**Who it is for**
- Small foundries, machine shops and cell builders, who order from our catalogue. They load and unload machines by hand today, and parts of 20 to 40 kg injure people.

**Product**
- A floor-standing six-axis industrial robot arm, run from our existing control cabinet. 600 a year.

**Targets**
- Payload 45 kg at the tool face; reach 1,706 mm to the wrist centre.
- Load moments at the wrist: 175 N m about the tilt axis, 110 N m about the tool axis.
- Base swing a whole turn, with no dead sector. Shoulder at least 200° in all, elbow 270°, wrist tilt ±110°, both rolls ±300°.
- Speed at least 100°/s on the first three axes, 175°/s on the next two, 250°/s at the tool.
- Repeatability ±0.2 mm.
- Mass at most 700 kg. The base, with its sockets, stands within 750 × 650 mm.

**Surroundings**
- Coolant mist, release agent and hot chips; 0 to 45 °C.
- No loose cable between moving links.
- If the control fails at full speed with 45 kg, the first three axes must still come to rest at the ends of their ranges.

**Must fit**
- Tool face ISO 9409-1-100-6-M8.
- Our floor plate: four M20 studs, 384 × 440 mm apart.
- The cabinet: 200 V three-phase for six servo axes, 90 V for brakes, 24 V for signals.
- Air and 24 V signals for the gripper, available behind the wrist.

**Cost and making**
- Factory cost of the arm, without cabinet: €18,000.
- We are machine builders. Tooling for any one part may cost €8,000 at most.
- Two fitters build each arm with hand tools and a bench press; nothing may need scraping or fitting by hand.

---

**What the load does to the shoulder**

The links are 800 mm from shoulder to elbow, then 900 mm along the forearm with a 110 mm offset: 800 + √(900² + 110²) = 1,706.7 mm. The shoulder axis crosses the base axis, so that is also the reach from the middle of the base.

Stretched out level, the payload alone gives 441 N × 1.88 m = 830 N m. The links bring this to an estimated 2,240 N m. A load at the wrist's 175 N m limit adds 98 N m, so the shoulder must hold about 2,340 N m.

**Choices of layout**

| Question | Chosen | Rejected, and why |
|---|---|---|
| Elbow drive | Motor at the elbow | A parallel link folds flat before it gives 270° |
| Main motors | 175 mm beside the joint axis, through spur gears | On the axis they block the cable's way, and the harness must loop outside |
| Base motor | On the turret | Under the deck it stands in the harness's loop, and at 247 mm it is taller than the 180 mm base |
| Wrist motors | Behind the elbow | Two 4.5 kg motors at the wrist add 9 × 9.81 × 0.9 = 80 N m to the elbow, more than its margin |
| Spur stage | Before the reducer | After it, 0.2 mm of tooth play becomes 0.2/140 × 1,707 = 2.4 mm at the wrist; before it, 0.07 mm |

**Six drives**

All motors turn at up to 3,000 rpm and have spring brakes and absolute encoders. Rated torque is the motor's, times the ratio, times 0.7 to 0.8, capped by the reducer.

| Axis | Motor | Ratio | Steady need, N m | Rated, N m | Top speed |
|---|---|---|---|---|---|
| J1 swing | 12 N m | 4 × 35 = 140 | no weight | 1,340 | 125°/s |
| J2 shoulder | 22 N m | 4 × 37 = 148 | 2,340 | 2,550 | 120°/s |
| J3 elbow | 9 N m | 82/23 × 36.75 = 131 | about 870 | 940 | 135°/s |
| J4 roll | 3 N m | 88/36 × 36 = 88 | about 185 | 210 | 200°/s |
| J5 tilt | 3 N m | 88/36 × 35 = 86 | about 185 | 200 | 200°/s |
| J6 tool | 3 N m | 59 | 110 | 125 | 300°/s |

J1 has no weight to hold. Its 4,000 N m peak on an estimated 393 kg m² gives 10 rad/s².

Each hollow reducer's own bearings carry its joint. The roll reducer sees about 660 N m of tilt at rest, against 1,300 rated. An emergency stop may take it to an estimated 1,900 N m for a moment, which the reducer's maker must confirm, or J4 needs a larger reducer.

**A harness through the middle**

The trunk rises through the base, shoulder and elbow reducers inside steel tubes clamped to the reducers' outputs. The centre gears spin round these without touching them. Between clamps the trunk is free over 1.17, 0.49 and 1.03 m. The shoulder is worst: 112.5°/0.49 m = 230° a metre, so the leads are torsion cable for 360°.

The trunk ends at the elbow, at four motors and a panel with signal sockets and air. No cable of the arm's own runs on from there, so both rolls can turn 360° each way.

**Driving the wrist from behind**

J4 turns the whole forearm. J5 runs through a 35 mm tube shaft with a 25 mm bore, and J6 through a 14 mm solid shaft inside it. Mitre gears turn both drives into the wrist. Three spur gears in one cheek take J6 round to the flange.

The forearm is a cast aluminium tube with a wall of about 7 mm. Near its root it carries some 600 N m, or 600,000/63,000 mm³ = 10 MPa. An emergency stop makes it 30 MPa, and A356 yields at about 80 MPa even as cast. Stiffness and a castable wall decide its size, not strength.

**Stopping a whole turn**

A fixed block and a dog would take (36 + 20)/191 rad = 17° out of the turn. So a dog under the turret pushes a slider along a rod until that meets a urethane buffer; the slider is free to move 31.5 mm either way from the middle. J1 keeps its full 360°.

J2 has a cast horn with a buffer on each flank, and J3 a steel dog that meets a buffer on either flank of a cast wedge. The crash energy at J1 is 393 × 2.18²/2 = 930 J, and J2's is about the same.

With a narrow wedge J3 would turn 305°, but with the lower arm 77° back the forearm's end flange would strike the shoulder motor before J3 met its buffer: its underside would be at 660 + 800 × cos 77° + 110 − 60 = 890 mm, and the motor's top is at 660 + 175 + 87 = 922 mm. Dog and wedge are therefore wide enough to leave J3 270°, and the fold ends 132° from straight. The dog meets the buffer 1° later and, were that crushed flat, the wedge 14° after that, at 147°. Even there the forearm stays 110 + 800 × sin 147° − 60 = 486 mm from the shoulder axis. The wrist's centre is √(800² + 907² − 2 × 800 × 907 × cos 40°) = 592 mm away, and its sides 592 − 134 = 458 mm. No part of the turret lies farther out than √(238² + 355²) = 427 mm, so both clear it at every lean of the arm.

Folded backward, J3 ends 138° from straight, and there the forearm's offset brings it nearer. When the dog meets the buffer, the wrist's centre is √(800² + 907² − 2 × 800 × 907 × cos 34°) = 509 mm from the shoulder axis and its sides 509 − 134 = 375 mm, so with the lower arm leaning back the wrist can strike the turret first. Were the buffer crushed flat, the forearm would come within 800 × sin 153° − 110 − 60 = 193 mm, and the shoulder motor reaches out to 175 + 87 = 262 mm.

J2 runs from 111.5° back to 113.5° forward of upright. At its forward end the elbow axis is 660 − 319 = 341 mm above the floor, which leaves an estimated 60 mm under the housing; a full-speed crash into the buffer uses up nearly all of it, so the gap must be worked out exactly.

**Materials and making**

At 600 a year and €8,000 a part, patterns for sand casting may be affordable, which quotes must show; permanent dies are not. Weldments would need stress relief and more fitting. Iron castings go where mass does little harm, aluminium ones from the elbow outward.

| Pieces | Material | Process and what it asks |
|---|---|---|
| Base, base ring | Cast iron | Sand cast; draft, machined seats |
| Turret, lower arm | Ductile iron | Sand cast; the stop teeth need its toughness |
| Elbow housing, forearm, wrist castings | Aluminium A356 | Sand cast, with cores where they are hollow |
| Gears and pinions | 16MnCr5 | Hobbed, carburised, seats ground; room for the hob to run out |
| Wrist shafts, tool flange | 42CrMo4 | Turned; the shafts' journals ground |
| Cable tubes, bearing sleeves, forearm adapter | C45 | Turned |
| Stop rod, slider, elbow dog | 42CrMo4 | Cut from bar, hardened |
| Elbow cover | DC01 sheet | Laser cut, bent, welded |
| Flat covers | 5052-H32 | Laser cut |
| Buffers | Urethane | Sawn from cast tube and bar |

J1 and J2 share pinion, centre gear, bearing and seal, and the three wrist motors are alike. That serves the cost aim. Motors, reducers, mitre gears, bearings, seals and sockets are bought.

**Building it without fitting by hand**

Spigots centre the main joints and pins clock them. Shims of 0.05 mm steps set the mitre gears. The wrist's bearing sleeves are pressed into aluminium with 0.05 mm of grip, because they lose about 0.02 mm when warm.

1. Bolt the stop frame to the base. Fit both large reducers to the turret and the base ring under the lower one, and set the whole on the base.
2. Add the large motors, then the lower arm.
3. Add the elbow with its reducers and all its motors but J5's. Draw the harness in from the elbow down, then fit the J5 motor.
4. Add the forearm, then the wrist, which is built on the bench.
5. Fit panels and covers, and grease each gear room with its outlet open.

**Check against the brief**

The buyer's word on the two misses, the reducer maker's on the 1,900 N m, and the gaskets, boots, sums, tests and costing still open above or below hold up the arm's release; the fence holds up the start of each cell.

- Payload and reach: reach met, 1,706 mm; 45 kg not yet shown. J2 has 9 % in hand and J3 about 8 %, both on estimated link masses. These must be summed from the model, and the motors' ratings had for 45 °C. Rated torque is there only up to 70 % of top speed.
- Wrist moments: met about the tool axis, 125 N m rated for 110. For the tilt, 200 against about 185 N m leaves 8 % on an estimated hand mass, to be summed likewise.
- Ranges: met, 360°, 225° (for 200°), 270°, ±125° (for ±110°) and ±360° (for ±300°).
- Speeds: the table's top speeds exceed the brief's, but rated torque ends below those, at 84°/s for J2. The motors' torque curves must show that the full load reaches them.
- Repeatability: to be tested.
- Mass: met, about 600 kg of 700.
- Floor space: met, about 635 × 540 mm over the sockets, without cable plugs, within 750 × 650.
- Coolant, chips and temperature: O-rings, lip seals and a gasket close the gear rooms. The covers and panels over the wiring still lack gaskets, and the cable tubes' mouths boots; these must be added, then all is to be tested.
- No loose cable between links: met as far as the elbow, missed beyond it by the gripper's own hose and lead. A question for the buyer: may these hang free, or must a sprung guide carry them along the forearm, which may cost some of the rolls' travel? The large motors' leads and a stretch of the trunk lie in the open behind the shoulder, but swing with the turret.
- Coming to rest after a control failure: missed where forearm or wrist strikes the floor or the base first, where a load held inward strikes the turret, or where the wrist does so with the elbow folded backward; otherwise the buffers' capacity and the shock on the reducers must be worked out, then tested. A full-speed crash at that end of J3 may also drive the forearm into the shoulder motor. Buffers are renewed after a crash.
- Tool face, floor studs and cabinet supply: met, with six M8 on 100 mm, studs 384 × 440 mm apart, and 200, 90 and 24 V.
- Gripper services: met at the elbow. The gripper's own hose and lead must run outside the forearm.
- Cost and tooling: not costed. Shared gears, like wrist motors and sand castings serve it.
- Building: no step scrapes or files; shims are picked by size. The turret goes on with 122 kg of reducers in it, so the fitters also need a hoist.

Two trade-offs remain. Forearm and wrist can reach the floor and the base, and a load held inward, or forearm and wrist with the elbow folded backward, can reach the turret; only the controller keeps them off. If it fails, they may strike there with 45 kg before a buffer stops them, so every cell must have an interlocked fence that also holds a thrown part; this costs the buyer floor space. He must also say whether ranges may shrink until the stops keep the arm clear. The controller must also correct J5 when J4 turns, and J6 when J4 or J5 turns, because their shafts pass through those axes.

design.py (build123d, millimetres) builds the pieces and their assembly, and ends with product, the parts list, where each made piece names the folder of its shop programs. Its other words: bodies: what moves as one, the first standing still; joins: how the copies of a body hold; joints: a tree, each at 0 in the pose drawn; stops: copies that meet at the end of a range; couples: gears, screws, belts and cables; followers: pushed along until they touch; cables: drawn only; order: each copy with the way it comes from, and how far; show: about six seconds of the product at work; stands: false if it is held, hung or bolted down; mounted: what a wall, door or bench holds; pushed: stays until it is moved on; carries: the load of its use; yearly: how many are made in a year; spec: the ratings, loads, sizes and flows of such a product; drives: what moves each axis; tools: tool points with their payload; tolerances: datums, sizes and fits that matter, by piece. Part 1 of 5:

FILE: design.py
"""Six-axis industrial robot: 45 kg payload, 1706 mm reach. Its controller has a cabinet of its own."""
import math
from functools import cache
from itertools import accumulate
from types import SimpleNamespace as Sizes
from typing import NamedTuple

from build123d import *


class Holes(NamedTuple):
    """A pattern of holes that enter a face. kind: plain, tapped, reamed, or port (tapped with 1 mm pitch for a plug); head: a counterbore's diameter and depth.

    jig: reamed on the drill press, right down to the drill's point. sink: a 90 degree countersink's diameter.
    """
    face: Plane
    at: list
    d: float
    depth: float
    kind: str = "plain"
    through: bool = False
    head: tuple = (0, 0)
    jig: bool = False
    sink: float = 0


def polar(r, angle):
    return r * math.cos(math.radians(angle)), r * math.sin(math.radians(angle))


def bolt_circle(d, count, start=0):
    return [polar(d / 2, start + 360 * k / count) for k in range(count)]


def both_sides(half):
    """An outline that is symmetric about its first axis."""
    return [*half, *[(p[0], -p[1], *p[2:]) for p in reversed(half) if p[1]]]


def top(z):
    return Plane((0, 0, z), (1, 0, 0), (0, 0, 1))


def under(z):
    return Plane((0, 0, z), (1, 0, 0), (0, 0, -1))


def far(y):
    """A face that looks along +Y; its first axis is Z, its second X."""
    return Plane((0, y, 0), (0, 0, 1), (0, 1, 0))


def near(y):
    return Plane((0, y, 0), (0, 0, 1), (0, -1, 0))


def rim(r, angle, z):
    """A face that looks outward from the z axis; its first axis is Z."""
    return Plane((*polar(r, angle), z), (0, 0, 1), (*polar(1, angle), 0))


def moved(holes, place):
    return holes._replace(face=Plane(place * holes.face.location))


# ---------------------------------------------------------------- axes and pose
SHOULDER_HEIGHT, ARM_LENGTH, ELBOW_OFFSET, FOREARM_LENGTH, HAND_LENGTH = 660, 800, 110, 900, 175
SWING, LEAN, DROOP, BEND = -30, -30, 7, 40  # turret; lower arm from upright; forearm below level; hand against forearm

# ---------------------------------------------------------------- fits and standard parts
LEAD = 0.5  # lead-in chamfer
PLAY, RING_PLAY = 0.06, 0.16  # a spigot under its seat; that of the base ring
SLIDE = 0.04  # a shaft under the socket that it slides into
TIGHT, ALLOY_TIGHT = 0.04, 0.05  # a press fit in steel; one in aluminium, which loses 0.02 when it is warm
GRIP = 0.02  # a gear on its seat; a dowel in aluminium; a bearing of 60 mm or more on its hub (m5)
LIGHT_GRIP, EASY = 0.01, 0.02  # a bearing is tight on one ring only (k5 or N7); the other has this play (g6 or G7)
SHIM = 1  # behind each mitre gear; picked in steps of 0.05 to set its mounting distance
CORD = 2  # O-rings
PITCH = {3: 0.5, 4: 0.7, 5: 0.8, 6: 1, 8: 1.25, 10: 1.5, 12: 1.75, 16: 2, 20: 2.5}
TAP_DRILL = {3: 2.5, 4: 3.3, 5: 4.2, 6: 5, 8: 6.8, 10: 8.5, 12: 10.2, 16: 14}
CLEAR = {3: 3.4, 4: 4.5, 5: 5.5, 6: 6.6, 8: 9, 10: 11, 12: 13.5, 16: 17.5}
CAP_HEAD = {4: (7, 3), 5: (8.5, 4), 6: (10, 5), 8: (13, 6), 10: (16, 8), 12: (18, 10), 16: (24, 14)}  # ISO 4762: head, socket
SUNK_HEAD = {3: (6.72, 2)}  # ISO 10642: head, socket
DRILL_POINT, JIG_POINT = 140, 118  # carbide drills; those of the drill press
KEYS = {4: (4, 2.5, 0.2), 5: (5, 3, 0.3), 6: (6, 3.5, 0.3), 10: (8, 5, 0.5)}  # DIN 6885, by width: height, depth in the shaft, chamfer
CLIP = Sizes(width=15, band=1, liner=1.8, wide=17.4, bend=1.5, hole=6.4, legs=2.2)  # rubber-lined P-clips
SMALL_CLIP, LARGE_CLIP = Sizes(d=35, screw=27, run=11.4, arc=308), Sizes(d=45, screw=32, run=13.2, arc=312)
GUIDE_CLIP = Sizes(d=55, screw=37, run=14.8, arc=315)  # wider than the harness, which turns and slides in it
BUSH = Sizes(wall=2, length=16, lip=5, mouth=4)  # in both mouths of a cable tube
BACKLASH = 0.1
PORT = 8  # taper plugs DIN 906 M8x1
GREASE_WAY, WAY_RING = 6, 8  # the drilling through a reducer's output, and the O-ring at its mouth
EARTH_SPOT = (40, 1)  # bare metal under an earth terminal
GASKET, SQUEEZED = 1, 0.8  # flat rubber, as cut and as fitted

# ---------------------------------------------------------------- servo motors: z = 0 is the flange face, the shaft points to +z
BRAKE_PLUG = Sizes(plug=20, pitch=1, reach=52, at=58)
BIG_MOTOR = Sizes(body=174, flange=180, lip=19, spigot=114.3, step=5, circle=200, screw=12, shaft=35, collar=8, tip=39, key=(10, 25), end_screw=10, washer=(44, 3),
                  length=250, cap=22, encoder=84, hood=35, plug=34, pitch=1.5, reach=78, outlet=(0, -1, 0), ring=120, bells=(85, 50), brake=BRAKE_PLUG)
BASE_MOTOR = Sizes(**{**vars(BIG_MOTOR), "length": 190})
ELBOW_MOTOR = Sizes(body=126, flange=130, lip=12, spigot=110, step=4, circle=145, screw=8, shaft=19, collar=8, tip=40, key=(6, 25), end_screw=6, washer=(25, 2),
                    length=175, cap=14, encoder=64, hood=28, plug=27, pitch=1, reach=36, outlet=(1, 0, 0), ring=115, bells=(40, 45), brake=None)
WRIST_MOTOR = Sizes(body=88, flange=90, lip=9, spigot=80, step=3, circle=100, screw=6, shaft=14, collar=21, tip=52, key=(5, 25), end_screw=5, washer=(20, 2),
                    length=150, cap=12, encoder=50, hood=24, plug=27, pitch=1, reach=33, outlet=(0, 0, -1), ring=83, bells=(30, 42), brake=None)

# ---------------------------------------------------------------- main joints: z = 0 is the motor's seat, z runs through the reducer, x toward the motor
LARGE = Sizes(offset=175, module=2.5, wheel=112, pinion=28, teeth=(31, 55), web=10, rim=250, pocket=290, well=82, floor=28, seat=68,  # J1, inside
              seal=(70, 90, 10), bearing=(80, 100, 10), mouth=80, bore=62, case=347, case_end=106, barrel=284, carrier=240, output=160, tube_flange=112,
              sleeve=(74, 102, 140), case_bolts=(318, 8, 16), carrier_bolts=(200, 12, 12), gear_bolts=(120, 6, 8), hub=56, motor=BIG_MOTOR, ratio=35)
SHOULDER = Sizes(**{**vars(LARGE), "barrel": 292, "carrier": 256, "output": 175, "ratio": 37})  # J2: the gears of J1 and the next size of reducer
SMALL = Sizes(offset=105, module=2, wheel=82, pinion=23, teeth=(29, 49), web=8, rim=140, pocket=176, well=60, floor=26, seat=64,  # J3
              seal=(50, 72, 8), bearing=(60, 78, 10), mouth=60, bore=44, case=250, case_end=92, barrel=204, carrier=164, output=142, tube_flange=78,
              sleeve=(53, 70, 104), case_bolts=(226, 8, 10), carrier_bolts=(116, 12, 10), gear_bolts=(90, 6, 6), hub=34, motor=ELBOW_MOTOR, ratio=36.75)
PILOT, PLATE, TUBE_LIP = 5, 20, 4  # the carrier's recess, the wall that its bolts pass, the cable tube's flange
CASE_PILOT = 11  # longer than the centre gear's bearing, so that it enters first

# ---------------------------------------------------------------- base
BASE_REAR, BASE_FRONT, BASE_SIDE, BASE_TOP, BASE_EAVE, BASE_WALL, BASE_ROOF, FOOT = -360, 232, 245, 180, 166, 13, 160, 22
BASE_PLAN = both_sides([(BASE_REAR, -BASE_SIDE, 22), (-241, -BASE_SIDE, 20), (-238, -188, 10), (-172, -188, 14), (-128, -BASE_SIDE, 22),
                        (138, -BASE_SIDE, 20), (147, -192, 10), (BASE_FRONT, -135, 22)])
BASE_SEAT, BASE_BORE, RING_D, RING_SPIGOT, RING_TOP = 183, 246, 326, 264, 283
RING_ROOM, RING_BOLT_FACE, RING_SKIRT, CABLE_HOLE = 244, 225, 300, 90  # inside the ring
LUG_TOP, EYE_AT, PAD_AT = 215, (-275, 160), (110, 214)
POST = Sizes(at=(-344, -250), size=(28, 40), height=88)  # the locating post at the near rear corner
REAR_FACE = Plane((BASE_REAR - 2, 0, 88), (0, -1, 0), (-1, 0, 0))
SIDE_FACE = Plane((-12, -BASE_SIDE - 2, 82), (1, 0, 0), (0, -1, 0))
REAR_PANEL, REAR_WINDOW, SIDE_PANEL, SIDE_WINDOW, PANEL = (440, 144), (396, 110), (176, 140), (140, 104), 4
ANCHORS = Holes(top(FOOT), [(x, y) for x in (-192, 192) for y in (-220, 220)], 24, FOOT, through=True, head=(42, 1))
STUD, STUD_SUNK = 80, 20  # an anchor stud, and the part of it in the steel that the robot stands on
RING_BOLTS = Holes(under(BASE_ROOF), bolt_circle(296, 12, 15), CLEAR[12], BASE_SEAT - BASE_ROOF, through=True, head=(22, 1))
EYE_TAP = Holes(top(LUG_TOP), [EYE_AT], 12, 25, "tapped", head=(32, 1))
# The robot is hoisted folded, in a four-leg sling: three more eye bolts go in for that, 150 kg on each
LIFTING_TAPS = [EYE_TAP._replace(face=top(BASE_TOP), at=[(EYE_AT[0], -EYE_AT[1])]), EYE_TAP._replace(face=top(BASE_TOP + 1), at=both_sides([PAD_AT]))]
REAR_TAPS = Holes(REAR_FACE, [(x, y) for x in (-209, -70, 70, 209) for y in (-64, 64)], 6, 10, "tapped")
BASE_CLIP, BASE_GUIDE = Plane((-215, 30, BASE_ROOF), (-1, 0, 0), (0, 0, -1)), Plane((0, 185, BASE_ROOF), (0, -1, 0), (0, 0, -1))
BASE_CLIP_TAPS = [Holes(face, [(clip.screw, 0)], 6, 12, "tapped") for face, clip in ((BASE_CLIP, LARGE_CLIP), (BASE_GUIDE, GUIDE_CLIP))]
EARTH_TAPS = Holes(under(BASE_ROOF), [(-305, 75), (-200, 145)], 6, 12, "tapped", head=EARTH_SPOT)
SIDE_TAPS = Holes(SIDE_FACE, [(x, y) for x in (-79, 79) for y in (-61, 61)], 6, 10, "tapped")

# ---------------------------------------------------------------- turret: z = 0 is the foot of the base
SKIRT_D, SKIRT_LOW, SKIRT_TOP, DRUM_D, DRUM_TOP, DECK = 434, 305, 322, 368, 392, 408
WALL_NEAR, WALL_REAR, WALL_FAR, WALL_R, PAD = 76, 92, 168, 184, 184
GROOVE = (123, 150, 168)  # in the upright's edges: from y, to y, half width at its floor
RIBS, RIB_FOOT, RIB_TIP = ((-80, -58), (78, 118)), -95, (25, 730)
DRUM_PAD = Sizes(angle=-57, width=66, proud=7)
J1_SEAT = Plane((0, 0, DECK), (-1, 0, 0), (0, 0, -1)).location
J2_SEAT = Plane((0, WALL_NEAR, SHOULDER_HEIGHT), (0, 0, 1), (0, 1, 0)).location
BRACKET_TAPS = Holes(top(DECK), [(0, -70), (34, -70)], 6, 11, "tapped")
TURRET_NIPPLES = [Holes(top(DECK), [(50, 45)], 6, LARGE.floor, "tapped", True),
                  Holes(far(WALL_NEAR + LARGE.seat), [(SHOULDER_HEIGHT + 206, 0)], 6, 8, "tapped", True)]

# ---------------------------------------------------------------- lower arm: x runs from shoulder to elbow, z along both axes from the robot's middle plane
HUB_R, HUB_IN, HUB_OUT, HUB_MOUTH, ARM_PARTING = 198, 172, 330, 232, 280
BEAM_HALF, BEAM_IN, BEAM_OUT, BEAM_END, BEAM_EDGE, ARM_WALL = 91, 205, 356, 668, 14, 10
BEAM_ROWS = [(50, 185, 178, 297), (110, 159, 178, 312), (170, 139, 178, 328), (230, 120, 182, 344), (290, 102, 189, 353), (350, 93, 197, BEAM_OUT),
             (410, BEAM_HALF, BEAM_IN, BEAM_OUT)]  # x, half width, inner face, outer face
HEAD_END, HEAD_R, LID_START, LID_HALF, LID_SEAT, LID = 918, 84, 552, 86, 362, 5
HUB_TAPS = Holes(top(HUB_OUT), bolt_circle(254, 6, 30), 6, 12, "tapped", True)
LID_TAPS = Holes(top(LID_SEAT), both_sides([(566, -60), (680, -78), (810, -78), (896, -34)]), 5, 10, "tapped")
HUB_COVER_D = 274
HUB_FLAT = Sizes(angle=90, at=194, length=16)  # on the hub's rim, for the zero mark
HUB_FLOOR, HEAD_FLOOR = WALL_NEAR + SHOULDER.output + PLATE + 1, ARM_PARTING + 6
CLIP_TAPS = [Holes(top(z), [(x, clip.screw)], 6, 12, "tapped") for x, z, clip in ((70, HUB_FLOOR, SMALL_CLIP), (652, HEAD_FLOOR, GUIDE_CLIP))]
ARM_EARTH_TAP = Holes(top(HUB_FLOOR), [(-20, -64)], 6, 12, "tapped", head=EARTH_SPOT)

# ---------------------------------------------------------------- stops: J1, J2 and J3 meet bonded urethane buffers of 95 Shore A just past the controller's ranges
J1_RANGE, J2_RANGE, J3_RANGE = (-180, 180), (-111.5, 113.5), (-265, 5)  # from straight ahead; from upright; from the pose
OVERRUN, STOP_DRAFT = 1, 1
# J1 makes a whole turn, so a dog under the turret's skirt pushes a slider along a rod, from either side, until that meets a buffer
STOP_FRAME = Sizes(angle=108, r=193, width=55, height=98, floor=30, post=30, axis=66, bore=35, play=0.2, pad=2, corner=56)
SLIDER = Sizes(length=50, free=31.5, gap=0.5, finger=20, notch=10, top=119)
BASE_BUFFER, SKIRT_DOG = Sizes(d=70, length=55), Sizes(r=191, size=(26, 36), height=18)
POST_FACE = SLIDER.length / 2 + SLIDER.free + BASE_BUFFER.length
FRAME_END = POST_FACE + STOP_FRAME.post
STOP_SEAT = Rot(0, 0, STOP_FRAME.angle - 90) * Pos(0, STOP_FRAME.r, BASE_SEAT)
ROD_AXIS = Plane((0, 0, STOP_FRAME.axis), (0, 0, 1), (1, 0, 0)).location
ROD_STEPS = (-FRAME_END, STOP_FRAME.bore - STOP_FRAME.play, FRAME_END)
FRAME_BOLTS = Holes(top(STOP_FRAME.height), [(side * (POST_FACE + FRAME_END) / 2, 0) for side in (1, -1)], CLEAR[16], STOP_FRAME.height, through=True)
ROD_HOLES = Holes(rim(ROD_STEPS[1] / 2, 0, 0), FRAME_BOLTS.at, FRAME_BOLTS.d, ROD_STEPS[1], through=True)  # the frame's bolts pin the rod
FRAME_PINS = Holes(top(0), bolt_circle(160, 2), 10, 13, "reamed")
FRAME_BLIND = Holes(Plane(STOP_SEAT), FRAME_BOLTS.at[:1], 16, 25, "tapped")
FRAME_OPEN = FRAME_BLIND._replace(at=FRAME_BOLTS.at[1:], depth=BASE_SEAT - BASE_ROOF, through=True)  # the harness leaves no room for a boss
RING_TURN = -60  # brings the base ring's grease outlet out beside the frame
# J2: a horn under the hub has a buffer on each flank, and the arm a lug for each
HORN = Sizes(inner=200, size=70, length=114, round=4)
HORN_ROOT = Plane((0, WALL_FAR, SHOULDER_HEIGHT), (0, 0, -1), (0, 1, 0))
SHOULDER_BUFFER = Sizes(size=(45, 100), thick=30, start=(HORN.inner + HORN.round, 10))  # start: from the joint's axis, and from the root of what bears it
HUB_LUG = Sizes(foot=180, tip=253, land=15, length=90, end=175)
LUG_FACE = HORN.size / 2 + SHOULDER_BUFFER.thick - (ARM_PARTING - WALL_FAR) * math.tan(math.radians(STOP_DRAFT))
LUG_ROOTS = [(side, top(ARM_PARTING).rotated((0, 0, 180 - limit + side * OVERRUN))) for side, limit in zip((1, -1), J2_RANGE)]
# J3: a steel dog under two bolts of the reducer's case; an ear on the arm's head has a wedge with a buffer on each flank
ELBOW_DOG = Sizes(angle=45, gap=0.3, outer=136, length=110, foot=10, heel=(66, 20), tooth=(102, 134), height=60)
ELBOW_BUFFER = Sizes(size=(30, 36), thick=32, start=(105, 8))
EAR = Sizes(inner=104, outer=150, width=86, thick=30, wedge=45)
WEDGE_ANGLE = (360 - (J3_RANGE[1] - J3_RANGE[0]) - 2 * OVERRUN) / 4  # of each flank, on dog and ear alike
EAR_ANGLE = 180 + DROOP - LEAN + ELBOW_DOG.angle + J3_RANGE[1] + OVERRUN + 2 * WEDGE_ANGLE
EAR_ROOT = Plane((ARM_LENGTH, 0, ARM_PARTING), (*polar(1, EAR_ANGLE), 0), (0, 0, -1))
DOG_BOLTS = Holes(top(ELBOW_DOG.foot), both_sides([polar(SMALL.case_bolts[0] / 2, 180 / SMALL.case_bolts[1])]), CLEAR[SMALL.case_bolts[2]], ELBOW_DOG.foot, through=True)

# ---------------------------------------------------------------- elbow: z runs along the forearm from the elbow axis, x down from the forearm's axis
ELBOW_TOP, ELBOW_LOW, ELBOW_NEAR, ELBOW_FAR, ELBOW_FRONT, ELBOW_BACK, ELBOW_PARTING = -126, 302, -162, 184, 120, -180, 109
ELBOW_PLAN = [(ELBOW_TOP, -118, 10), (-50, ELBOW_NEAR, 10), (ELBOW_LOW, -156, 12), (ELBOW_LOW, ELBOW_FAR - 2, 14), (-52, ELBOW_FAR - 2, 20), (ELBOW_TOP, 142, 14)]
ELBOW_ROOM = [(-44, -260), (283, -260), (283, 166, 8), (-46, 166, 8), (-105, 130, 8), (-105, -108, 8), (-44, -145)]
J3_SEAT = Plane((ELBOW_OFFSET, ELBOW_FAR - SMALL.seat, 0), (1, 0, 0), (0, 1, 0)).location
SEAM_AT, SEAM_END = -55, 106  # the cover parts where y + z is SEAM_AT, as far as y = SEAM_END
SEAM = Plane((0, 0, SEAM_AT), (1, 0, 0), (0, -1, -1))
COVER = [(-108, -110), (-44, -148), (166, -148), (285, -112)]  # the outer corners of the cover's section
COVER_BACK, COVER_FOLD, COVER_SHEET, COVER_BEND, RIM, SEAM_ROUND = -203, 72, 2, 3, 3, 0.5
NOSE_D, NOSE_END, NOSE_BORE = 198, 178, 160
PLATE_SEAT, MOTOR_SEAT = 88, 70  # both faces of the motor plate
SPUR = Sizes(module=1.5, wheel=88, pinion=36, offset=93, width=15, length=32, hub=28, well=64)  # J4 and J5
MOTORS_AT = {"J4": (0, -SPUR.offset), "J5": (SPUR.offset, 0), "J6": (0, 0)}
MOTOR_PLATE = [(-88, -90, 10), (-45, -138, 6), (70, -138, 10), (156, -48, 10), (156, 48, 10), (50, 96, 10), (-30, 96, 10), (-88, 58, 10)]
PLATE_TAPS = Holes(under(PLATE_SEAT), [(-76, 45), (-76, -45), (0, -85), (72, -62), (146, -30), (146, 30), (68, 68), (56, 122), (-56, 104)], 6, 15, "tapped")
PLATE_DOWELS = Holes(under(PLATE_SEAT), [(-66, 76), (106, -58)], 6, 11, "reamed")
OUTLET_FACE = Plane((205, 15, ELBOW_FRONT + 3), (0, 1, 0), (0, 0, 1))
OUTLET_PANEL, OUTLET_WINDOW = (256, 108), (216, 72)
OUTLET_TAPS = Holes(OUTLET_FACE, [(x, y) for x in (-119, 0, 119) for y in (-45, 45)], 5, 10, "tapped")
BULGE_END, BULGE_PORT, NIPPLE_AT = 142, 119, 134
ELBOW_NIPPLES = [Holes(top(BULGE_END), [(0, -BULGE_PORT)], 6, 10, "tapped", True),
                 Holes(far(ELBOW_FAR), [(0, ELBOW_OFFSET + NIPPLE_AT)], 6, 12, "tapped")]  # the second, whose drilling breaks into the pinion's well
J3_BOSS = 129
USER_PADS = Sizes(size=(100, 26), y=4, z=(18, 92), proud=4)  # for the user's equipment
ELBOW_CLIP = Plane((ELBOW_OFFSET, 101, -56), (-1, 0, 0), (0, -1, 0))
ELBOW_CLIP_TAP = Holes(ELBOW_CLIP, [(SMALL_CLIP.screw, 0)], 6, 12, "tapped")


def on_seam(x, y):
    """Where a line along the forearm meets the cover's seam, in the seam's own coordinates."""
    return x, -y * math.sqrt(2)


SEAM_TAPS = Holes(SEAM, [on_seam(*p) for p in [(-44, -153), (60, -152.5), (166, -152.5), (291, -142), (292, -30), (292, 90), (200, 115), (0, 115), (-115, 108), (-115, 0), (-115, -104)]], 5, 10.5, "tapped")

# ---------------------------------------------------------------- forearm, in the elbow's coordinates
J4_FLANGE, J4_OUTPUT, J4_D, J4_RATIO = 192, 220, 166, 36
J4_RACE = (160, 144)  # where the roll reducer's main bearing starts, and its diameter
ADAPTER_END, ROOT_END, ROOT_D, ROOT_SPIGOT = 262, 276, 162, 124
NECK = 160  # from the wrist's flange to its centre
TIP_END, TIP_D, TIP_FLANGE, TIP_SPIGOT, SPIGOT = FOREARM_LENGTH - NECK, 120, 16, 94, 4
FOREARM_SKIN = [(61.5, ROOT_END), (61.5, 312, 6), (58, 319, 6), (44.5, 712), (44.5, TIP_END - TIP_FLANGE)]
FOREARM_BORE = (102, 68)
NOSE_TAPS = Holes(top(NOSE_END), bolt_circle(182, 16, 11.25), 8, 19, "tapped")
ADAPTER_BOLTS = Holes(top(J4_OUTPUT + 16), bolt_circle(100, 12, 15), CLEAR[8], 16, through=True)
ROOT_BOLTS = Holes(top(ROOT_END), bolt_circle(144, 16, 11.25), CLEAR[8], ROOT_END - ADAPTER_END, through=True)
TIP_BOLTS = Holes(under(TIP_END - TIP_FLANGE), bolt_circle(106, 12, 15), CLEAR[6], TIP_FLANGE, through=True)
TUBE_SHAFT = Sizes(d=35, bore=25, start=74, end=732, keys=(94, 720))
INNER_SHAFT = Sizes(d=14, start=124, end=732, keys=(138, 720))
COUPLING = Sizes(d=23, start=91, end=151)
COUPLING_TAP = Holes(Plane((-COUPLING.d / 2, 0, INNER_SHAFT.keys[0]), (0, 0, 1), (-1, 0, 0)), [(0, 0)], 4, (COUPLING.d - INNER_SHAFT.d) / 2, "tapped", True)

# ---------------------------------------------------------------- wrist: the origin is its centre, y the bend axis
NECK_R, NECK_FLAT, BARREL_R, BARREL_END, DISC_R, DISC_FACE = 44, 40, 45, 46, 77, -38
CARRIER_D, CHAMBER_D, SLEEVE_D = 70, 72, 46
J5_D, J5_END, J5_OUTPUT, J5_SPIGOT, J5_PILOT, J5_RATIO = 150, -91, -98, 96, 110, 35
SIDE_SEAT, SIDE_THICK, CHEEK_IN, CHEEK_OUT, CHEEK_HALF, GEAR_LID = -95, 28, 48, 87, 45, 6
BRIDGE, J6_BOSS, J6_SEAT, J6_D, J6_END, J6_OUTPUT, J6_PILOT, J6_RATIO = 82, 65, 122, 124, 157, 160, 84, 59
TRANSFER = Sizes(module=1.5, teeth=28, pitch=42, floor=68, start=70, width=14, room=60)  # three spur gears in the far cheek
BIG_MITRE = Sizes(module=2, teeth=32, face=9, bore=30, hub=46, land=36, back=52, key=(5, 12), shim=33)
MITRE = Sizes(module=2, teeth=20, face=8, bore=12, hub=26, land=15, back=34, key=(4, 10), shim=14)
BIG_MITRE_SEAT, MITRE_SEAT = BIG_MITRE.back + SHIM, MITRE.back + SHIM
J5_TAPS = Holes(near(DISC_FACE), [polar(66, a + b) for a in range(0, 360, 90) for b in (30, 60)], 6, 13.5, "tapped")
SIDE_BOLTS = Holes(top(SIDE_THICK), [polar(43, a + b) for a in (0, 120, 240) for b in (-30, 0, 30)], CLEAR[8], SIDE_THICK, through=True, head=(15, 12))
BRIDGE_BOLTS = SIDE_BOLTS._replace(at=both_sides([(91, -33), (94, -12)]))
J6_TAPS = Holes(top(J6_SEAT), bolt_circle(110, 8, 22.5), 6, 13.5, "tapped")
LID_SCREWS = Holes(far(CHEEK_OUT), both_sides([(-34, -15), (0, -37.5), (56, -37.5), (108, -34)]), 4, 9, "tapped")
MITRE_ROOM = (48, 27)
J6_INLET = Holes(rim(J6_BOSS, 0, J6_SEAT - 7.5), [(0, 0)], GREASE_WAY - 1, J6_BOSS - MITRE_ROOM[0] / 2, through=True)
WRIST_PORTS = [Holes(rim(CHEEK_HALF, 0, 21), [(0, -77)], PORT, CHEEK_HALF - TRANSFER.room / 2, "port", True),
               Holes(J6_INLET.face, [(0, 0)], PORT, 10, "port")]  # the grease inlets of the transfer gears and J6
SCOOP = [(8, 82), (8, 54, 4), (24, 47, 10), (86, 46, 4), (86, 82)]  # out of each flank of the side plate
CHEEK = both_sides([(-46, 0, 30), (-39, -27, 12), (-18, -CHEEK_HALF, 12), (J6_SEAT, -CHEEK_HALF)])
FLANGE_D, FLANGE_BACK, FLANGE_RECESS = 125, 163, (63, 6)  # ISO 9409-1-100-6-M8
TOOL_TAPS = Holes(top(HAND_LENGTH), bolt_circle(100, 6, 30), 8, HAND_LENGTH - FLANGE_BACK, "tapped", True)
TOOL_PIN = Holes(top(HAND_LENGTH), [(-50, 0)], 8, 8, "reamed")
FLANGE_HOLE = Holes(top(HAND_LENGTH), [(0, 0)], CLEAR[10], HAND_LENGTH - J6_OUTPUT, through=True)  # over the grease outlet of J6
FLANGE_BOLTS = Holes(top(HAND_LENGTH), bolt_circle(77, 6), CLEAR[6], HAND_LENGTH - J6_OUTPUT, through=True, head=(11, 7))

# ---------------------------------------------------------------- dowels that clock the bolted faces
RING_DOWEL = Holes(top(BASE_SEAT), [(148, 0)], 10, 13, "reamed")
BASE_DOWEL = moved(RING_DOWEL, Rot(0, 0, RING_TURN))
ADAPTER_DOWEL = Holes(top(J4_OUTPUT), [(50, 0)], 6, 9, "reamed")
ROOT_DOWEL = Holes(top(ADAPTER_END), [(72, 0)], 6, 9, "reamed")
TIP_DOWEL = Holes(top(TIP_END), [(53, 0)], 6, 9, "reamed")
SIDE_DOWEL = Holes(under(SIDE_SEAT - J5_OUTPUT), [(-43, 0)], 6, 9, "reamed")
FLANGE_DOWEL = Holes(under(J6_OUTPUT), [(0, 38)], 6, 9, "reamed")
BRIDGE_DOWELS = Holes(under(0), both_sides([(99, -23)]), 8, 13, "reamed")  # they pass the bend's torque from the side plate to the tilting body
BRIDGE_POSITION = 0.02  # the zone that their holes lie in
J5_DOWEL = Holes(near(DISC_FACE), [(66, 0)], 8, 13, "reamed")
J6_DOWEL = Holes(top(J6_SEAT), [(0, -55)], 6, 9, "reamed")
# Beside a close spigot or a round dowel, a diamond pin only clocks: its head gives way along the line between the two, by d x play / (2 x land)
LARGE_DIAMOND = Sizes(d=10, length=24, land=2, play=PLAY)
WRIST_DIAMOND = Sizes(d=8, length=24, land=2, play=SLIDE)
SMALL_DIAMOND = Sizes(d=6, length=16, land=1.5, play=SLIDE)
PIN_COLLAR = Sizes(wider=2, thick=1.8, sunk=2)


# ---------------------------------------------------------------- zero marks: a joint's two drillings stand in line at its zero, which tells the motor's turn; the encoder gives the rest
def zero_mark(face, at=(0, 0)):
    return Holes(face, [at], 3, 2)


SKIRT_HOLE = Holes(top(SKIRT_TOP), [polar(200, -60)], 6, SKIRT_TOP - SKIRT_LOW, through=True)  # a pointer drops through it onto the base's mark
ZERO_MARKS = {"Base": [zero_mark(top(BASE_TOP), *SKIRT_HOLE.at)],
              "Turret": [SKIRT_HOLE, zero_mark(rim(WALL_R - 3, 0, SHOULDER_HEIGHT), (0, 10 - WALL_FAR))],
              "Lower arm": [zero_mark(rim(HUB_FLAT.at, HUB_FLAT.angle, HUB_IN + HUB_FLAT.length / 2)), zero_mark(under(BEAM_IN), (600, 0))],
              "Elbow housing": [zero_mark(rim(ELBOW_LOW - 2, 0, 0), (0, 18 - ELBOW_FAR)), zero_mark(rim(NOSE_D / 2, 0, NOSE_END - 7))],
              "Forearm adapter": [zero_mark(rim(J4_D / 2, 0, J4_OUTPUT + 7))],
              "Wrist housing": [zero_mark(rim(BARREL_R, 0, 0), (0, 6 - BARREL_END))],
              "Tilting body": [zero_mark(rim(CHEEK_HALF, 0, 0), (0, -6 - CHEEK_IN)), zero_mark(rim(J6_BOSS, -45, J6_SEAT - 6))],
              "Tool flange": [zero_mark(rim(FLANGE_D / 2, -45, HAND_LENGTH - 6))]}

# ---------------------------------------------------------------- sockets on the three panels: flange, cut-out, screw pitch, and where they sit
# A rectangular socket's contacts stand in fields: place along the insert, pitch, columns, rows, cavity
SOCKET = Sizes(flange=(43, 93), cut=(35, 66), screws=(32, 83), height=29, depth=14, rear=[(60, 0)], side=[(-38, 0), (14, 0)], contacts=[(0, 4.5, 4, 10, 2.5)])  # size 10B
POWER_SOCKET = Sizes(flange=(43, 113), cut=(35, 86), screws=(32, 103), height=29, depth=14, at=[(170, 0), (115, 0)],
                     contacts=[(-22, 13, 2, 2, 9), (1, 8.5, 3, 1, 6), (20, 6, 4, 2, 4)])  # size 16B
TOOL_SOCKET = Sizes(flange=(76, 74), cut=32, screws=(66, 62), height=46, d=44, depth=10, at=[(-58, -2)], box=(56, 70, 22))
USER_SOCKET = Sizes(flange=(36, 36), cut=20, screws=(27, 27), height=20, d=24, depth=10, at=[(42, 4)], box=None)
BATTERY_BOX = Sizes(flange=(112, 92), cut=(82, 78), screws=(98, 78), height=12, depth=70, at=[(-120, 0)])
AIR_IN, AIR_OUT, AIR_STEM, AIR_THREAD = (55, -32), (84, -18), 16, 14

# ---------------------------------------------------------------- where the links stand
BASE = Pos(0, 0, STUD_SUNK)
RING = BASE * Rot(0, 0, RING_TURN)
TURRET = BASE * Rot(0, 0, SWING)
UPRIGHT = TURRET * Pos(0, 0, SHOULDER_HEIGHT) * Rot(0, LEAN, 0)
ARM = UPRIGHT * far(0).location
ELBOW = UPRIGHT * Pos(0, 0, ARM_LENGTH) * Rot(0, 90 + DROOP - LEAN, 0) * Pos(-ELBOW_OFFSET, 0, 0)
WRIST = ELBOW * Pos(0, 0, FOREARM_LENGTH)
HAND = WRIST * Rot(0, BEND, 0)


# ================================================================ sketches
def outline(points, plane=Plane.XY):
    """A closed outline through (x, y) or (x, y, corner radius), on a plane."""
    if sum(a[0] * b[1] - b[0] * a[1] for a, b in zip(points, [*points[1:], points[0]])) < 0:
        points = points[::-1]
    face = Face(Wire.make_polygon([(p[0], p[1], 0) for p in points]))
    for x, y, *radius in points:
        if radius and radius[0] > 0:
            face = face.fillet_2d(radius[0], [min(face.vertices(), key=lambda v: math.hypot(v.X - x, v.Y - y))])
    return plane.location * face


def inset(points, by):
    """The same outline, drawn in all round."""
    turn = math.copysign(1, sum(a[0] * b[1] - b[0] * a[1] for a, b in zip(points, [*points[1:], points[0]])))
    result = []
    for a, b, c in zip([points[-1], *points], points, [*points[1:], points[0]]):
        u, v = Vector(b[0] - a[0], b[1] - a[1]).normalized(), Vector(c[0] - b[0], c[1] - b[1]).normalized()
        shift = Vector(-u.Y - v.Y, u.X + v.X) * (turn * by / (1 + u.dot(v)))
        result.append((b[0] + shift.X, b[1] + shift.Y, *[max(r - by * math.copysign(1, turn * u.cross(v).Z), 3) for r in b[2:]]))
    return result


def oblong(width, height, radius, at=(0, 0)):
    return [(at[0] + i * width / 2, at[1] + j * height / 2, radius) for i, j in ((-1, -1), (1, -1), (1, 1), (-1, 1))]


def turned(profile, place=Location(), mode=Mode.ADD):
    """Revolves a profile of (radius, z) about the z axis of a place."""
    plane = Plane(place)
    return revolve(outline(profile, Plane(place * Plane.XZ.location)), Axis(plane.origin, plane.z_dir), mode=mode)


def prism(points, plane, height, draft=0, mode=Mode.ADD):
    """Extrudes an outline from a plane; with draft it narrows as it goes."""
    if not draft:
        return extrude(outline(points, plane), height, dir=plane.z_dir, mode=mode)
    face = outline(points, plane)
    return extrude(face if height > 0 else -face, abs(height), taper=draft, mode=mode)


def stepped(steps, inside=False, lead=LEAD):
    """The profile of a shaft or a bore from z, diameter, z, diameter ... z, with a lead-in on each edge that stands out."""
    zs, radii, way = steps[::2], [d / 2 for d in steps[1::2]], -1 if inside else 1
    points = []
    for k, r in enumerate(radii):
        opens = k == 0 or way * (r - radii[k - 1]) > lead
        closes = k == len(radii) - 1 or way * (r - radii[k + 1]) > lead
        points += [(r - way * lead, zs[k]), (r, zs[k] + lead)] if opens and r else [(r, zs[k])]
        points += [(r, zs[k + 1] - lead), (r - way * lead, zs[k + 1])] if closes and r else [(r, zs[k + 1])]
    return points


def band(inner, outer, low, high):
    return [(inner / 2, low), (outer / 2, low), (outer / 2, high), (inner / 2, high)]


def wedge(inner, outer, radius=0):
    """A tooth of the J3 stop. Each flank lies half a buffer behind a line from the joint's axis; the inner side is hollow, to clear the reducer's barrel."""
    flank = [Vector(r, -ELBOW_BUFFER.thick / 2).rotate(Axis.Z, WEDGE_ANGLE) for r in (inner, outer)]
    return both_sides([(inner + 2, 0, radius), *[(p.X, p.Y, radius) for p in flank]])


# ================================================================ the outer bodies of the castings; stock lies on the faces that are machined
@cache
def base_skin(stock=0):
    with BuildPart() as skin:
        prism(BASE_PLAN, top(0), BASE_TOP, 1.2)
        fillet(skin.edges().group_by(Axis.Z)[-1], 5)
        for side in (1, -1):
            prism([(side * 186, BASE_TOP + 1), (side * 260, BASE_TOP + 1), (side * 260, BASE_EAVE - 4)], Plane.YZ.offset(-400), 800, mode=Mode.SUBTRACT)
        prism(oblong(BASE_FRONT - BASE_REAR + 2, 2 * BASE_SIDE + 2, 14, ((BASE_FRONT + BASE_REAR) / 2, 0)), top(-stock), FOOT + stock, 1.2)
        turned([(0, BASE_ROOF), (RING_D / 2 + 12, BASE_ROOF), (RING_D / 2 + 12, BASE_TOP - 1), (RING_D / 2 + 8 - stock, BASE_SEAT + stock), (0, BASE_SEAT + stock)])
        # the lifting eye's lug and the ramp that leads up to it
        prism([(-354, 128, 12), (-246, 128, 12), (-246, 238, 18), (-354, 238, 20)], top(BASE_ROOF), LUG_TOP - BASE_ROOF, 3)
        loft([outline(oblong(58, 220, 8, (-324, 50)), top(BASE_TOP - 2)), outline(oblong(48, 26, 6, (-324, 143)), top(LUG_TOP - 2))], ruled=True)
        for at in both_sides([PAD_AT]):  # the front eyes' pads
            prism(oblong(42, 50, 5, at), top(BASE_ROOF), BASE_TOP + 1 - BASE_ROOF, 3)
        # the stop frame's pad, one corner cut off along the side wall
        x, y, cut = FRAME_END + STOP_FRAME.pad, STOP_FRAME.width / 2 + STOP_FRAME.pad, STOP_FRAME.corner
        prism([(-x, -y, 3), (x, -y, 3), (x, y - cut * math.tan(math.radians(STOP_FRAME.angle - 90)), 3), (x - cut, y, 3), (-x, y, 3)],
              Plane(STOP_SEAT).offset(BASE_ROOF - BASE_SEAT), BASE_SEAT + stock - BASE_ROOF, 1.2)
        prism(oblong(*POST.size, 4, POST.at), top(-stock), POST.height + stock, 1.2)
        for face, size in ((REAR_FACE, REAR_PANEL), (SIDE_FACE, SIDE_PANEL)):
            prism(oblong(*size, 6), face.offset(-14), 14 + stock)
    return skin.part


@cache
def base_room(below=1):
    with BuildPart() as room:
        prism(inset(BASE_PLAN, BASE_WALL - below * math.tan(math.radians(1.5))), top(-below), BASE_ROOF + below, 1.5)
        fillet(room.edges().group_by(Axis.Z)[-1], 2.5)
        for at in [taps.face.from_local_coords(at) for taps in (*LIFTING_TAPS, FRAME_BLIND) for at in taps.at]:  # bosses that keep these threads blind
            turned([(0, BASE_ROOF + 1), (19, BASE_ROOF + 1), (17, BASE_ROOF - 14, 3), (0, BASE_ROOF - 14)], Pos(at.X, at.Y), Mode.SUBTRACT)
    return room.part


@cache
def turret_skin(stock=0):
    low, axis, crown = SKIRT_LOW, Pos(0, 0, SHOULDER_HEIGHT) * Rot(-90, 0, 0), SHOULDER_HEIGHT + LARGE.offset
    with BuildPart() as skin:
        turned([(0, low), (SKIRT_D / 2, low), (SKIRT_D / 2 - 0.6, SKIRT_TOP, 4), (DRUM_D / 2 + 1, SKIRT_TOP, 5), (DRUM_D / 2 - 1, DRUM_TOP, 5), (0, DRUM_TOP)])
        prism(oblong(4 * DRUM_PAD.proud, DRUM_PAD.width, 4, (DRUM_D / 2 - DRUM_PAD.proud, 0)), top(SKIRT_TOP - 1).rotated((0, 0, DRUM_PAD.angle)), DRUM_TOP - SKIRT_TOP - 5, 1.2)
        # the upright: a round head on a wall with a groove in each edge
        half = [(140, WALL_REAR), (WALL_R, 104, 7), (WALL_R, GROOVE[0] + 6), (WALL_R - 4, WALL_FAR, 4)]
        prism([*half, *[(-x, *rest) for x, *rest in half[::-1]]], top(low), SHOULDER_HEIGHT - low)
        revolve(outline([(0, WALL_REAR), *half, (0, WALL_FAR)], top(SHOULDER_HEIGHT)), Axis((0, 0, SHOULDER_HEIGHT), (0, -1, 0)), 180)
        for side in (1, -1):
            prism(oblong(GROOVE[1] - GROOVE[0], 224, 9, ((GROOVE[0] + GROOVE[1]) / 2, 458)), Plane.YZ.offset(side * GROOVE[2]), side * 30, mode=Mode.SUBTRACT)
        turned([(SKIRT_D / 2 + 1, low - 1), (SKIRT_D / 2 + 60, low - 1), (SKIRT_D / 2 + 60, SKIRT_LOW + 60), (SKIRT_D / 2 + 1, SKIRT_LOW + 2)], mode=Mode.SUBTRACT)
        prism([(-78, DRUM_TOP - 4), (116, DRUM_TOP - 4), (116, crown - PAD / 2 + 3, 5), (-78, crown - PAD / 2 + 3)], Plane.XZ.offset(-WALL_REAR - 2), WALL_REAR - WALL_NEAR)
        prism(oblong(PAD, PAD, 14, (0, crown)), Plane.XZ.offset(-WALL_REAR - 14), WALL_REAR + 14 - WALL_NEAR + stock)
        turned([(0, WALL_REAR), (62, WALL_REAR), (54, WALL_NEAR + LARGE.seat, 5), (0, WALL_NEAR + LARGE.seat)], Pos(0, 0, LARGE.offset) * axis)
        for left, right in RIBS:
            loft([outline([(left - 1, RIB_FOOT, 5), (right + 1, RIB_FOOT, 5), (right + 1, WALL_REAR + 4), (left - 1, WALL_REAR + 4)], top(DRUM_TOP - 2)),
                  outline([(left, RIB_TIP[0], 5), (right, RIB_TIP[0], 5), (right, WALL_REAR + 4), (left, WALL_REAR + 4)], top(RIB_TIP[1]))], ruled=True)
            loft([outline([(left - out, RIB_FOOT - out + lean, 5 + out), (right + out, RIB_FOOT - out + lean, 5 + out), (right + out, WALL_REAR + 3), (left - out, WALL_REAR + 3)], top(z))
                  for out, lean, z in ((8, 0, DRUM_TOP - 1), (0, 4, DRUM_TOP + 7))], ruled=True)  # the blend at the rib's foot
        # the deck between the ribs, and the seat of the base motor over its pinion's bulge
        prism([(-72, -90, 6), (-30, -112, 20), (60, -112, 20), (92, -84, 6), (92, 86, 6), (-72, 86, 6)], top(DRUM_TOP - 2), DECK + 2 - DRUM_TOP, 3)
        prism(both_sides([(-LARGE.offset - PAD / 2, 2 - PAD / 2, 14), (PAD / 2 - 2 - LARGE.offset, 2 - PAD / 2, 41)]), top(DECK - 19), 19 + stock, 1.5)
        turned([(0, low), (63, low), (61, DRUM_TOP), (0, DRUM_TOP)], Pos(-LARGE.offset, 0, 0))
        # the dog of the J1 stop and the horn of the J2 stop
        prism(oblong(*SKIRT_DOG.size, 4, (-SKIRT_DOG.r, 0)), top(low).rotated((0, 0, STOP_FRAME.angle)), -SKIRT_DOG.height, STOP_DRAFT)
        prism(oblong(HORN.size, HORN.size, HORN.round, (HORN.inner + HORN.size / 2, 0)), HORN_ROOT, HORN.length, STOP_DRAFT)
    return skin.part


def beam_section(x, half, inner, outer, wall):
    """A rounded box section, drafted both ways from the parting."""
    lean = math.tan(math.radians(1))
    side = [(half - lean * (ARM_PARTING - inner), inner, BEAM_EDGE), (half, ARM_PARTING), (half - lean * (outer - ARM_PARTING), outer, BEAM_EDGE)]
    if wall:
        side = [(half - wall, inner + wall, 8), (half - wall, outer - wall, 8)]
    return outline([*side, *[(-y, *rest) for y, *rest in side[::-1]]], Plane.YZ.offset(x))


def beam(wall=0):
    """The lower arm between hub and head; with a wall, the room inside it."""
    with BuildPart() as body:
        loft([beam_section(*row, wall) for row in BEAM_ROWS])
        extrude(beam_section(*BEAM_ROWS[-1], wall), BEAM_END - BEAM_ROWS[-1][0] - 2.4 * wall, dir=(1, 0, 0))
    return body.part


ARM_LID = both_sides([(LID_START, -LID_HALF, 10), (HEAD_END - 5, -LID_HALF, 80)])


@cache
def arm_skin(stock=0):
    boss = ELBOW_FAR - SMALL.seat + SMALL.output - PILOT
    with BuildPart() as skin:
        head = both_sides([(BEAM_END - 30, -BEAM_HALF), (HEAD_END, -BEAM_HALF, HEAD_R)])
        extrude(outline(head, top(ARM_PARTING)), BEAM_OUT - ARM_PARTING, taper=1)
        fillet([e for e in skin.edges().group_by(Axis.Z)[-1] if e.center().X > BEAM_END], BEAM_EDGE)
        split(bisect_by=Plane.YZ.offset(BEAM_END))
        add(beam())
        prism([(BEAM_END - 40, BEAM_IN - 1), (BEAM_END - 12, BEAM_IN - 1, 18), (BEAM_END - 6, ARM_PARTING - 3, 6), (BEAM_END + 5, ARM_PARTING - 3), (BEAM_END + 5, BEAM_IN - 9), (BEAM_END - 40, BEAM_IN - 9)],
              Plane.XZ.offset(-HUB_R), 2 * HUB_R, mode=Mode.SUBTRACT)
        extrude(-outline(head, top(ARM_PARTING)), 5, taper=30)
        turned([(0, HUB_IN), (HUB_R - 2.5, HUB_IN, 5), (HUB_R, ARM_PARTING + 12, 20), (152, HUB_OUT - 3), (141, HUB_OUT - 3), (140, HUB_OUT + stock), (0, HUB_OUT + stock)])
        prism(oblong(2 * HUB_FLAT.length, 80, 0), rim(HUB_FLAT.at + 6, HUB_FLAT.angle, HUB_IN), -6, mode=Mode.SUBTRACT)
        prism(inset(ARM_LID, -0.5), top(BEAM_OUT - 16), LID_SEAT + stock + 16 - BEAM_OUT, 1.2)
        turned([(0, boss - stock), (89, boss - stock), (90, ARM_PARTING + 14), (0, ARM_PARTING + 14)], Pos(ARM_LENGTH, 0, 0))
        # the lugs of the J2 stop, each flat on its buffer when they meet, and the ear of the J3 stop
        lug, face = HUB_LUG, LUG_FACE
        for side, root in LUG_ROOTS:
            ramp = [(lug.foot, face, 3), (lug.tip, face, 5), (lug.tip, face + lug.land, 12), (lug.foot, face + lug.length, 3)]
            prism([(x, side * y, r) for x, y, r in ramp], root, lug.end - ARM_PARTING, STOP_DRAFT)
        prism(both_sides([(HEAD_R - 10, EAR.width / 2), (EAR.outer, EAR.width / 2, 12)]), Plane(EAR_ROOT.origin, EAR_ROOT.x_dir), EAR.thick, STOP_DRAFT)
        prism(wedge(EAR.inner, EAR.outer - 3, 3), EAR_ROOT, EAR.wedge, STOP_DRAFT)
    return skin.part

@cache
def arm_room(beyond=1):
    bolt_floor = ELBOW_FAR - SMALL.seat + SMALL.output + PLATE + 1
    with BuildPart() as room:
        add(beam(ARM_WALL))
        prism(both_sides([(BEAM_END - 40, 11 - BEAM_HALF), (HEAD_END - 11, 11 - BEAM_HALF, 74)]), top(HEAD_FLOOR), BEAM_OUT - HEAD_FLOOR - 11)
        turned(band(0, 2 * HUB_R - 8, HUB_IN, HUB_FLOOR), mode=Mode.SUBTRACT)
        turned([(0, HUB_FLOOR), (184, HUB_FLOOR), (184, ARM_PARTING + 4, 10), (142, HUB_OUT - 12, 10), (HUB_MOUTH / 2, HUB_OUT - 12), (HUB_MOUTH / 2, HUB_OUT + beyond), (0, HUB_OUT + beyond)])
        prism(both_sides([(LID_START + 28, -70, 20), (HEAD_END - 34, -70, 66)]), top(BEAM_OUT - 20), LID_SEAT + beyond + 20 - BEAM_OUT)
        turned([(0, bolt_floor), (70, bolt_floor), (74, ARM_PARTING + 14), (0, ARM_PARTING + 14)], Pos(ARM_LENGTH, 0, 0))
    return room.part


@cache
def elbow_skin(stock=0):
    seam, axis = SEAM_AT - stock * math.sqrt(2), Pos(ELBOW_OFFSET, 0, 0) * Rot(-90, 0, 0)
    with BuildPart() as skin:
        prism(ELBOW_PLAN, top(ELBOW_PARTING), ELBOW_BACK - ELBOW_PARTING, 1)
        prism(ELBOW_PLAN, top(ELBOW_PARTING), ELBOW_FRONT - ELBOW_PARTING, 32)
        prism([(146, ELBOW_BACK - 1), (200, ELBOW_BACK - 1), (200, -115)], Plane.YZ.offset(-200), 600, mode=Mode.SUBTRACT)
        prism([(-200, seam + 200), (200, seam - 200), (-200, seam - 200)], Plane.YZ.offset(-200), 600, mode=Mode.SUBTRACT)
        turned([(0, ELBOW_PARTING), (120, ELBOW_PARTING), (NOSE_D / 2 + 1, 156, 30), (NOSE_D / 2, NOSE_END + stock), (0, NOSE_END + stock)])
        loft([outline(oblong(116, 216, 12, (-64, 4)), top(ELBOW_PARTING + 1)), outline(oblong(76, 90, 12, (-48, 0)), top(166))], ruled=True)  # the brow over the nose
        for z in USER_PADS.z:
            prism(oblong(*USER_PADS.size, 4, (USER_PADS.y, z)), Plane.YZ.offset(ELBOW_TOP - USER_PADS.proud), 2 * USER_PADS.proud)
        for name in ("J4", "J5"):  # bulges over the pinions
            turned([(0, ELBOW_PARTING), (43, ELBOW_PARTING), (40, BULGE_END, 6), (0, BULGE_END)], Pos(*MOTORS_AT[name]))
        for x in (-42, 42):  # ribs that guard the grease nipple
            loft([outline(oblong(16, 66, 5, (x, -109)), top(ELBOW_FRONT - 2)), outline(oblong(9, 42, 4, (x, -97)), top(164))], ruled=True)
        turned([(0, 120), (104, 120), (J3_BOSS, 150, 10), (J3_BOSS, ELBOW_FAR + stock), (0, ELBOW_FAR + stock)], axis)
        turned(band(0, 16, ELBOW_FAR - 10, ELBOW_FAR + stock), axis * Pos(NIPPLE_AT, 0, 0))  # the grease nipple's boss
        prism(inset(oblong(*OUTLET_PANEL, 6), -1), OUTLET_FACE.offset(-5), 5 + stock, 3)
    return skin.part


@cache
def elbow_room(stock=0):
    seat, axis = ELBOW_FAR - SMALL.seat, Pos(ELBOW_OFFSET, 0, 0) * Rot(-90, 0, 0)
    with BuildPart() as room:
        prism(ELBOW_ROOM, top(-260), 263 + PLATE_SEAT)
        prism(inset(MOTOR_PLATE, 1), top(PLATE_SEAT - stock), 10, mode=Mode.SUBTRACT)
        prism([(SEAM_END, -270), (200, -270), (200, -90), (140, ELBOW_BACK + 20), (SEAM_END, ELBOW_BACK + 28)], Plane.YZ.offset(-200), 600, mode=Mode.SUBTRACT)
        prism([(164, -128, 10), (278, -128, 10), (278, 126, 10), (164, 126, 10)], top(PLATE_SEAT - 10), ELBOW_FRONT - 2 - PLATE_SEAT)
        turned([(0, seat + 2), (44, seat + 2), (50, seat + 14), (96, seat + 14), (126, 152), (126, 180), (0, 180)], axis, Mode.SUBTRACT)
        prism(oblong(132, 136, 18, (0, ELBOW_OFFSET + SMALL.offset + 1)), far(seat - stock), 60, mode=Mode.SUBTRACT)
        turned([(0, 0), (9, 0), (11, -36), (0, -36)], ELBOW_CLIP.location * Pos(SMALL_CLIP.screw, 0), Mode.SUBTRACT)  # the harness clamp's post
    return room.part


@cache
def wrist_skin(stock=0):
    with BuildPart() as skin:
        turned([(0, -NECK - stock), (TIP_D / 2, -NECK - stock), (TIP_D / 2, -136, 3), (47, -127, 6), (NECK_R, -60), (NECK_R, -5), (0, -5)])
        for side in (1, -1):
            prism([(side * NECK_FLAT, 10), (side * NECK_FLAT, -118), (side * 70, -132), (side * 70, 10)], Plane.XZ.offset(-70), 140, mode=Mode.SUBTRACT)
            prism([(-24, -134, 4), (24, -134, 4), (20, -96, 6), (-20, -96, 6)], Plane.YZ.offset(side * 36), side * 9, 5)  # stop pads, met just past the bend's range
            prism([(DISC_FACE + 2, 0), (DISC_FACE + 2, -DISC_R - 2), (DISC_FACE - 14, -DISC_R - 40), (DISC_FACE - 14, 0)], Plane.YZ.offset(side * 34), -side * 34, 2, Mode.SUBTRACT)
        turned([(0, DISC_FACE - stock), (DISC_R, DISC_FACE - stock), (DISC_R, -21, 3), (65, -19, 2), (63, -6, 4), (BARREL_R + 1, 0, 4), (BARREL_R, BARREL_END + stock), (0, BARREL_END + stock)], Rot(-90, 0, 0))
    return skin.part


@cache
def hand_skin(stock=0):
    end = J6_SEAT + stock
    side = [(SIDE_SEAT - stock, BRIDGE - 1), (CHEEK_IN, BRIDGE - 1, 4), (CHEEK_IN, -60), (CHEEK_OUT + stock + 2, -60), (CHEEK_OUT + stock + 2, J6_SEAT - 2), (-58, J6_SEAT - 2, 10), (SIDE_SEAT - stock, 107)]
    with BuildPart() as skin:
        for way in (1, -1):
            prism([(y - 2 * (y < SIDE_SEAT + 1), *rest) for y, *rest in side], Plane.YZ, way * (CHEEK_HALF + 1), 1.2)
        prism(CHEEK, far(SIDE_SEAT - stock), CHEEK_OUT - SIDE_SEAT + 2 * stock, mode=Mode.INTERSECT)
        for way in (1, -1):  # the bridge's edges clear the neck
            prism([(way * (CHEEK_HALF - 6), BRIDGE - 2), (way * (CHEEK_HALF + 1), BRIDGE - 2), (way * (CHEEK_HALF + 1), BRIDGE + 5)], Plane.XZ.offset(-CHEEK_IN + 6), 2 * CHEEK_IN - 12, mode=Mode.SUBTRACT)
        turned([(0, BRIDGE + 1), (41, BRIDGE + 1), (J6_BOSS, 108, 5), (J6_BOSS, end), (0, end)])
        turned([(0, 7.5), (27.7, 8.2, 3), (27.7, 26), (32, 40), (32, CHEEK_IN + 5), (0, CHEEK_IN + 5)], Pos(0, 0, 2 * TRANSFER.pitch) * Rot(-90, 0, 0))
    return skin.part


def pear(radius, end, half, z):
    """The side plate's outline: round about the bend axis, square at the bridge."""
    with BuildSketch(top(z)) as sketch:
        with BuildLine():
            ThreePointArc(polar(radius, 76), (-radius, 0), polar(radius, -76))
            FilletPolyline(polar(radius, -76), (end - 3, -half), (end + 2, 0), (end - 3, half), polar(radius, 76), radius=9)
        make_face()
    return sketch.sketch


@cache
def side_plate_skin(stock=0):
    with BuildPart() as skin:
        loft([pear(76.3, 107.3, 54.3, -stock), pear(76, 107, 54, 8), pear(54, 105, 45, SIDE_THICK)], ruled=True)
        for side in (1, -1):
            prism([(x, side * y, *r) for x, y, *r in SCOOP], top(SIDE_THICK + 1), -17, 10, Mode.SUBTRACT)
    return skin.part
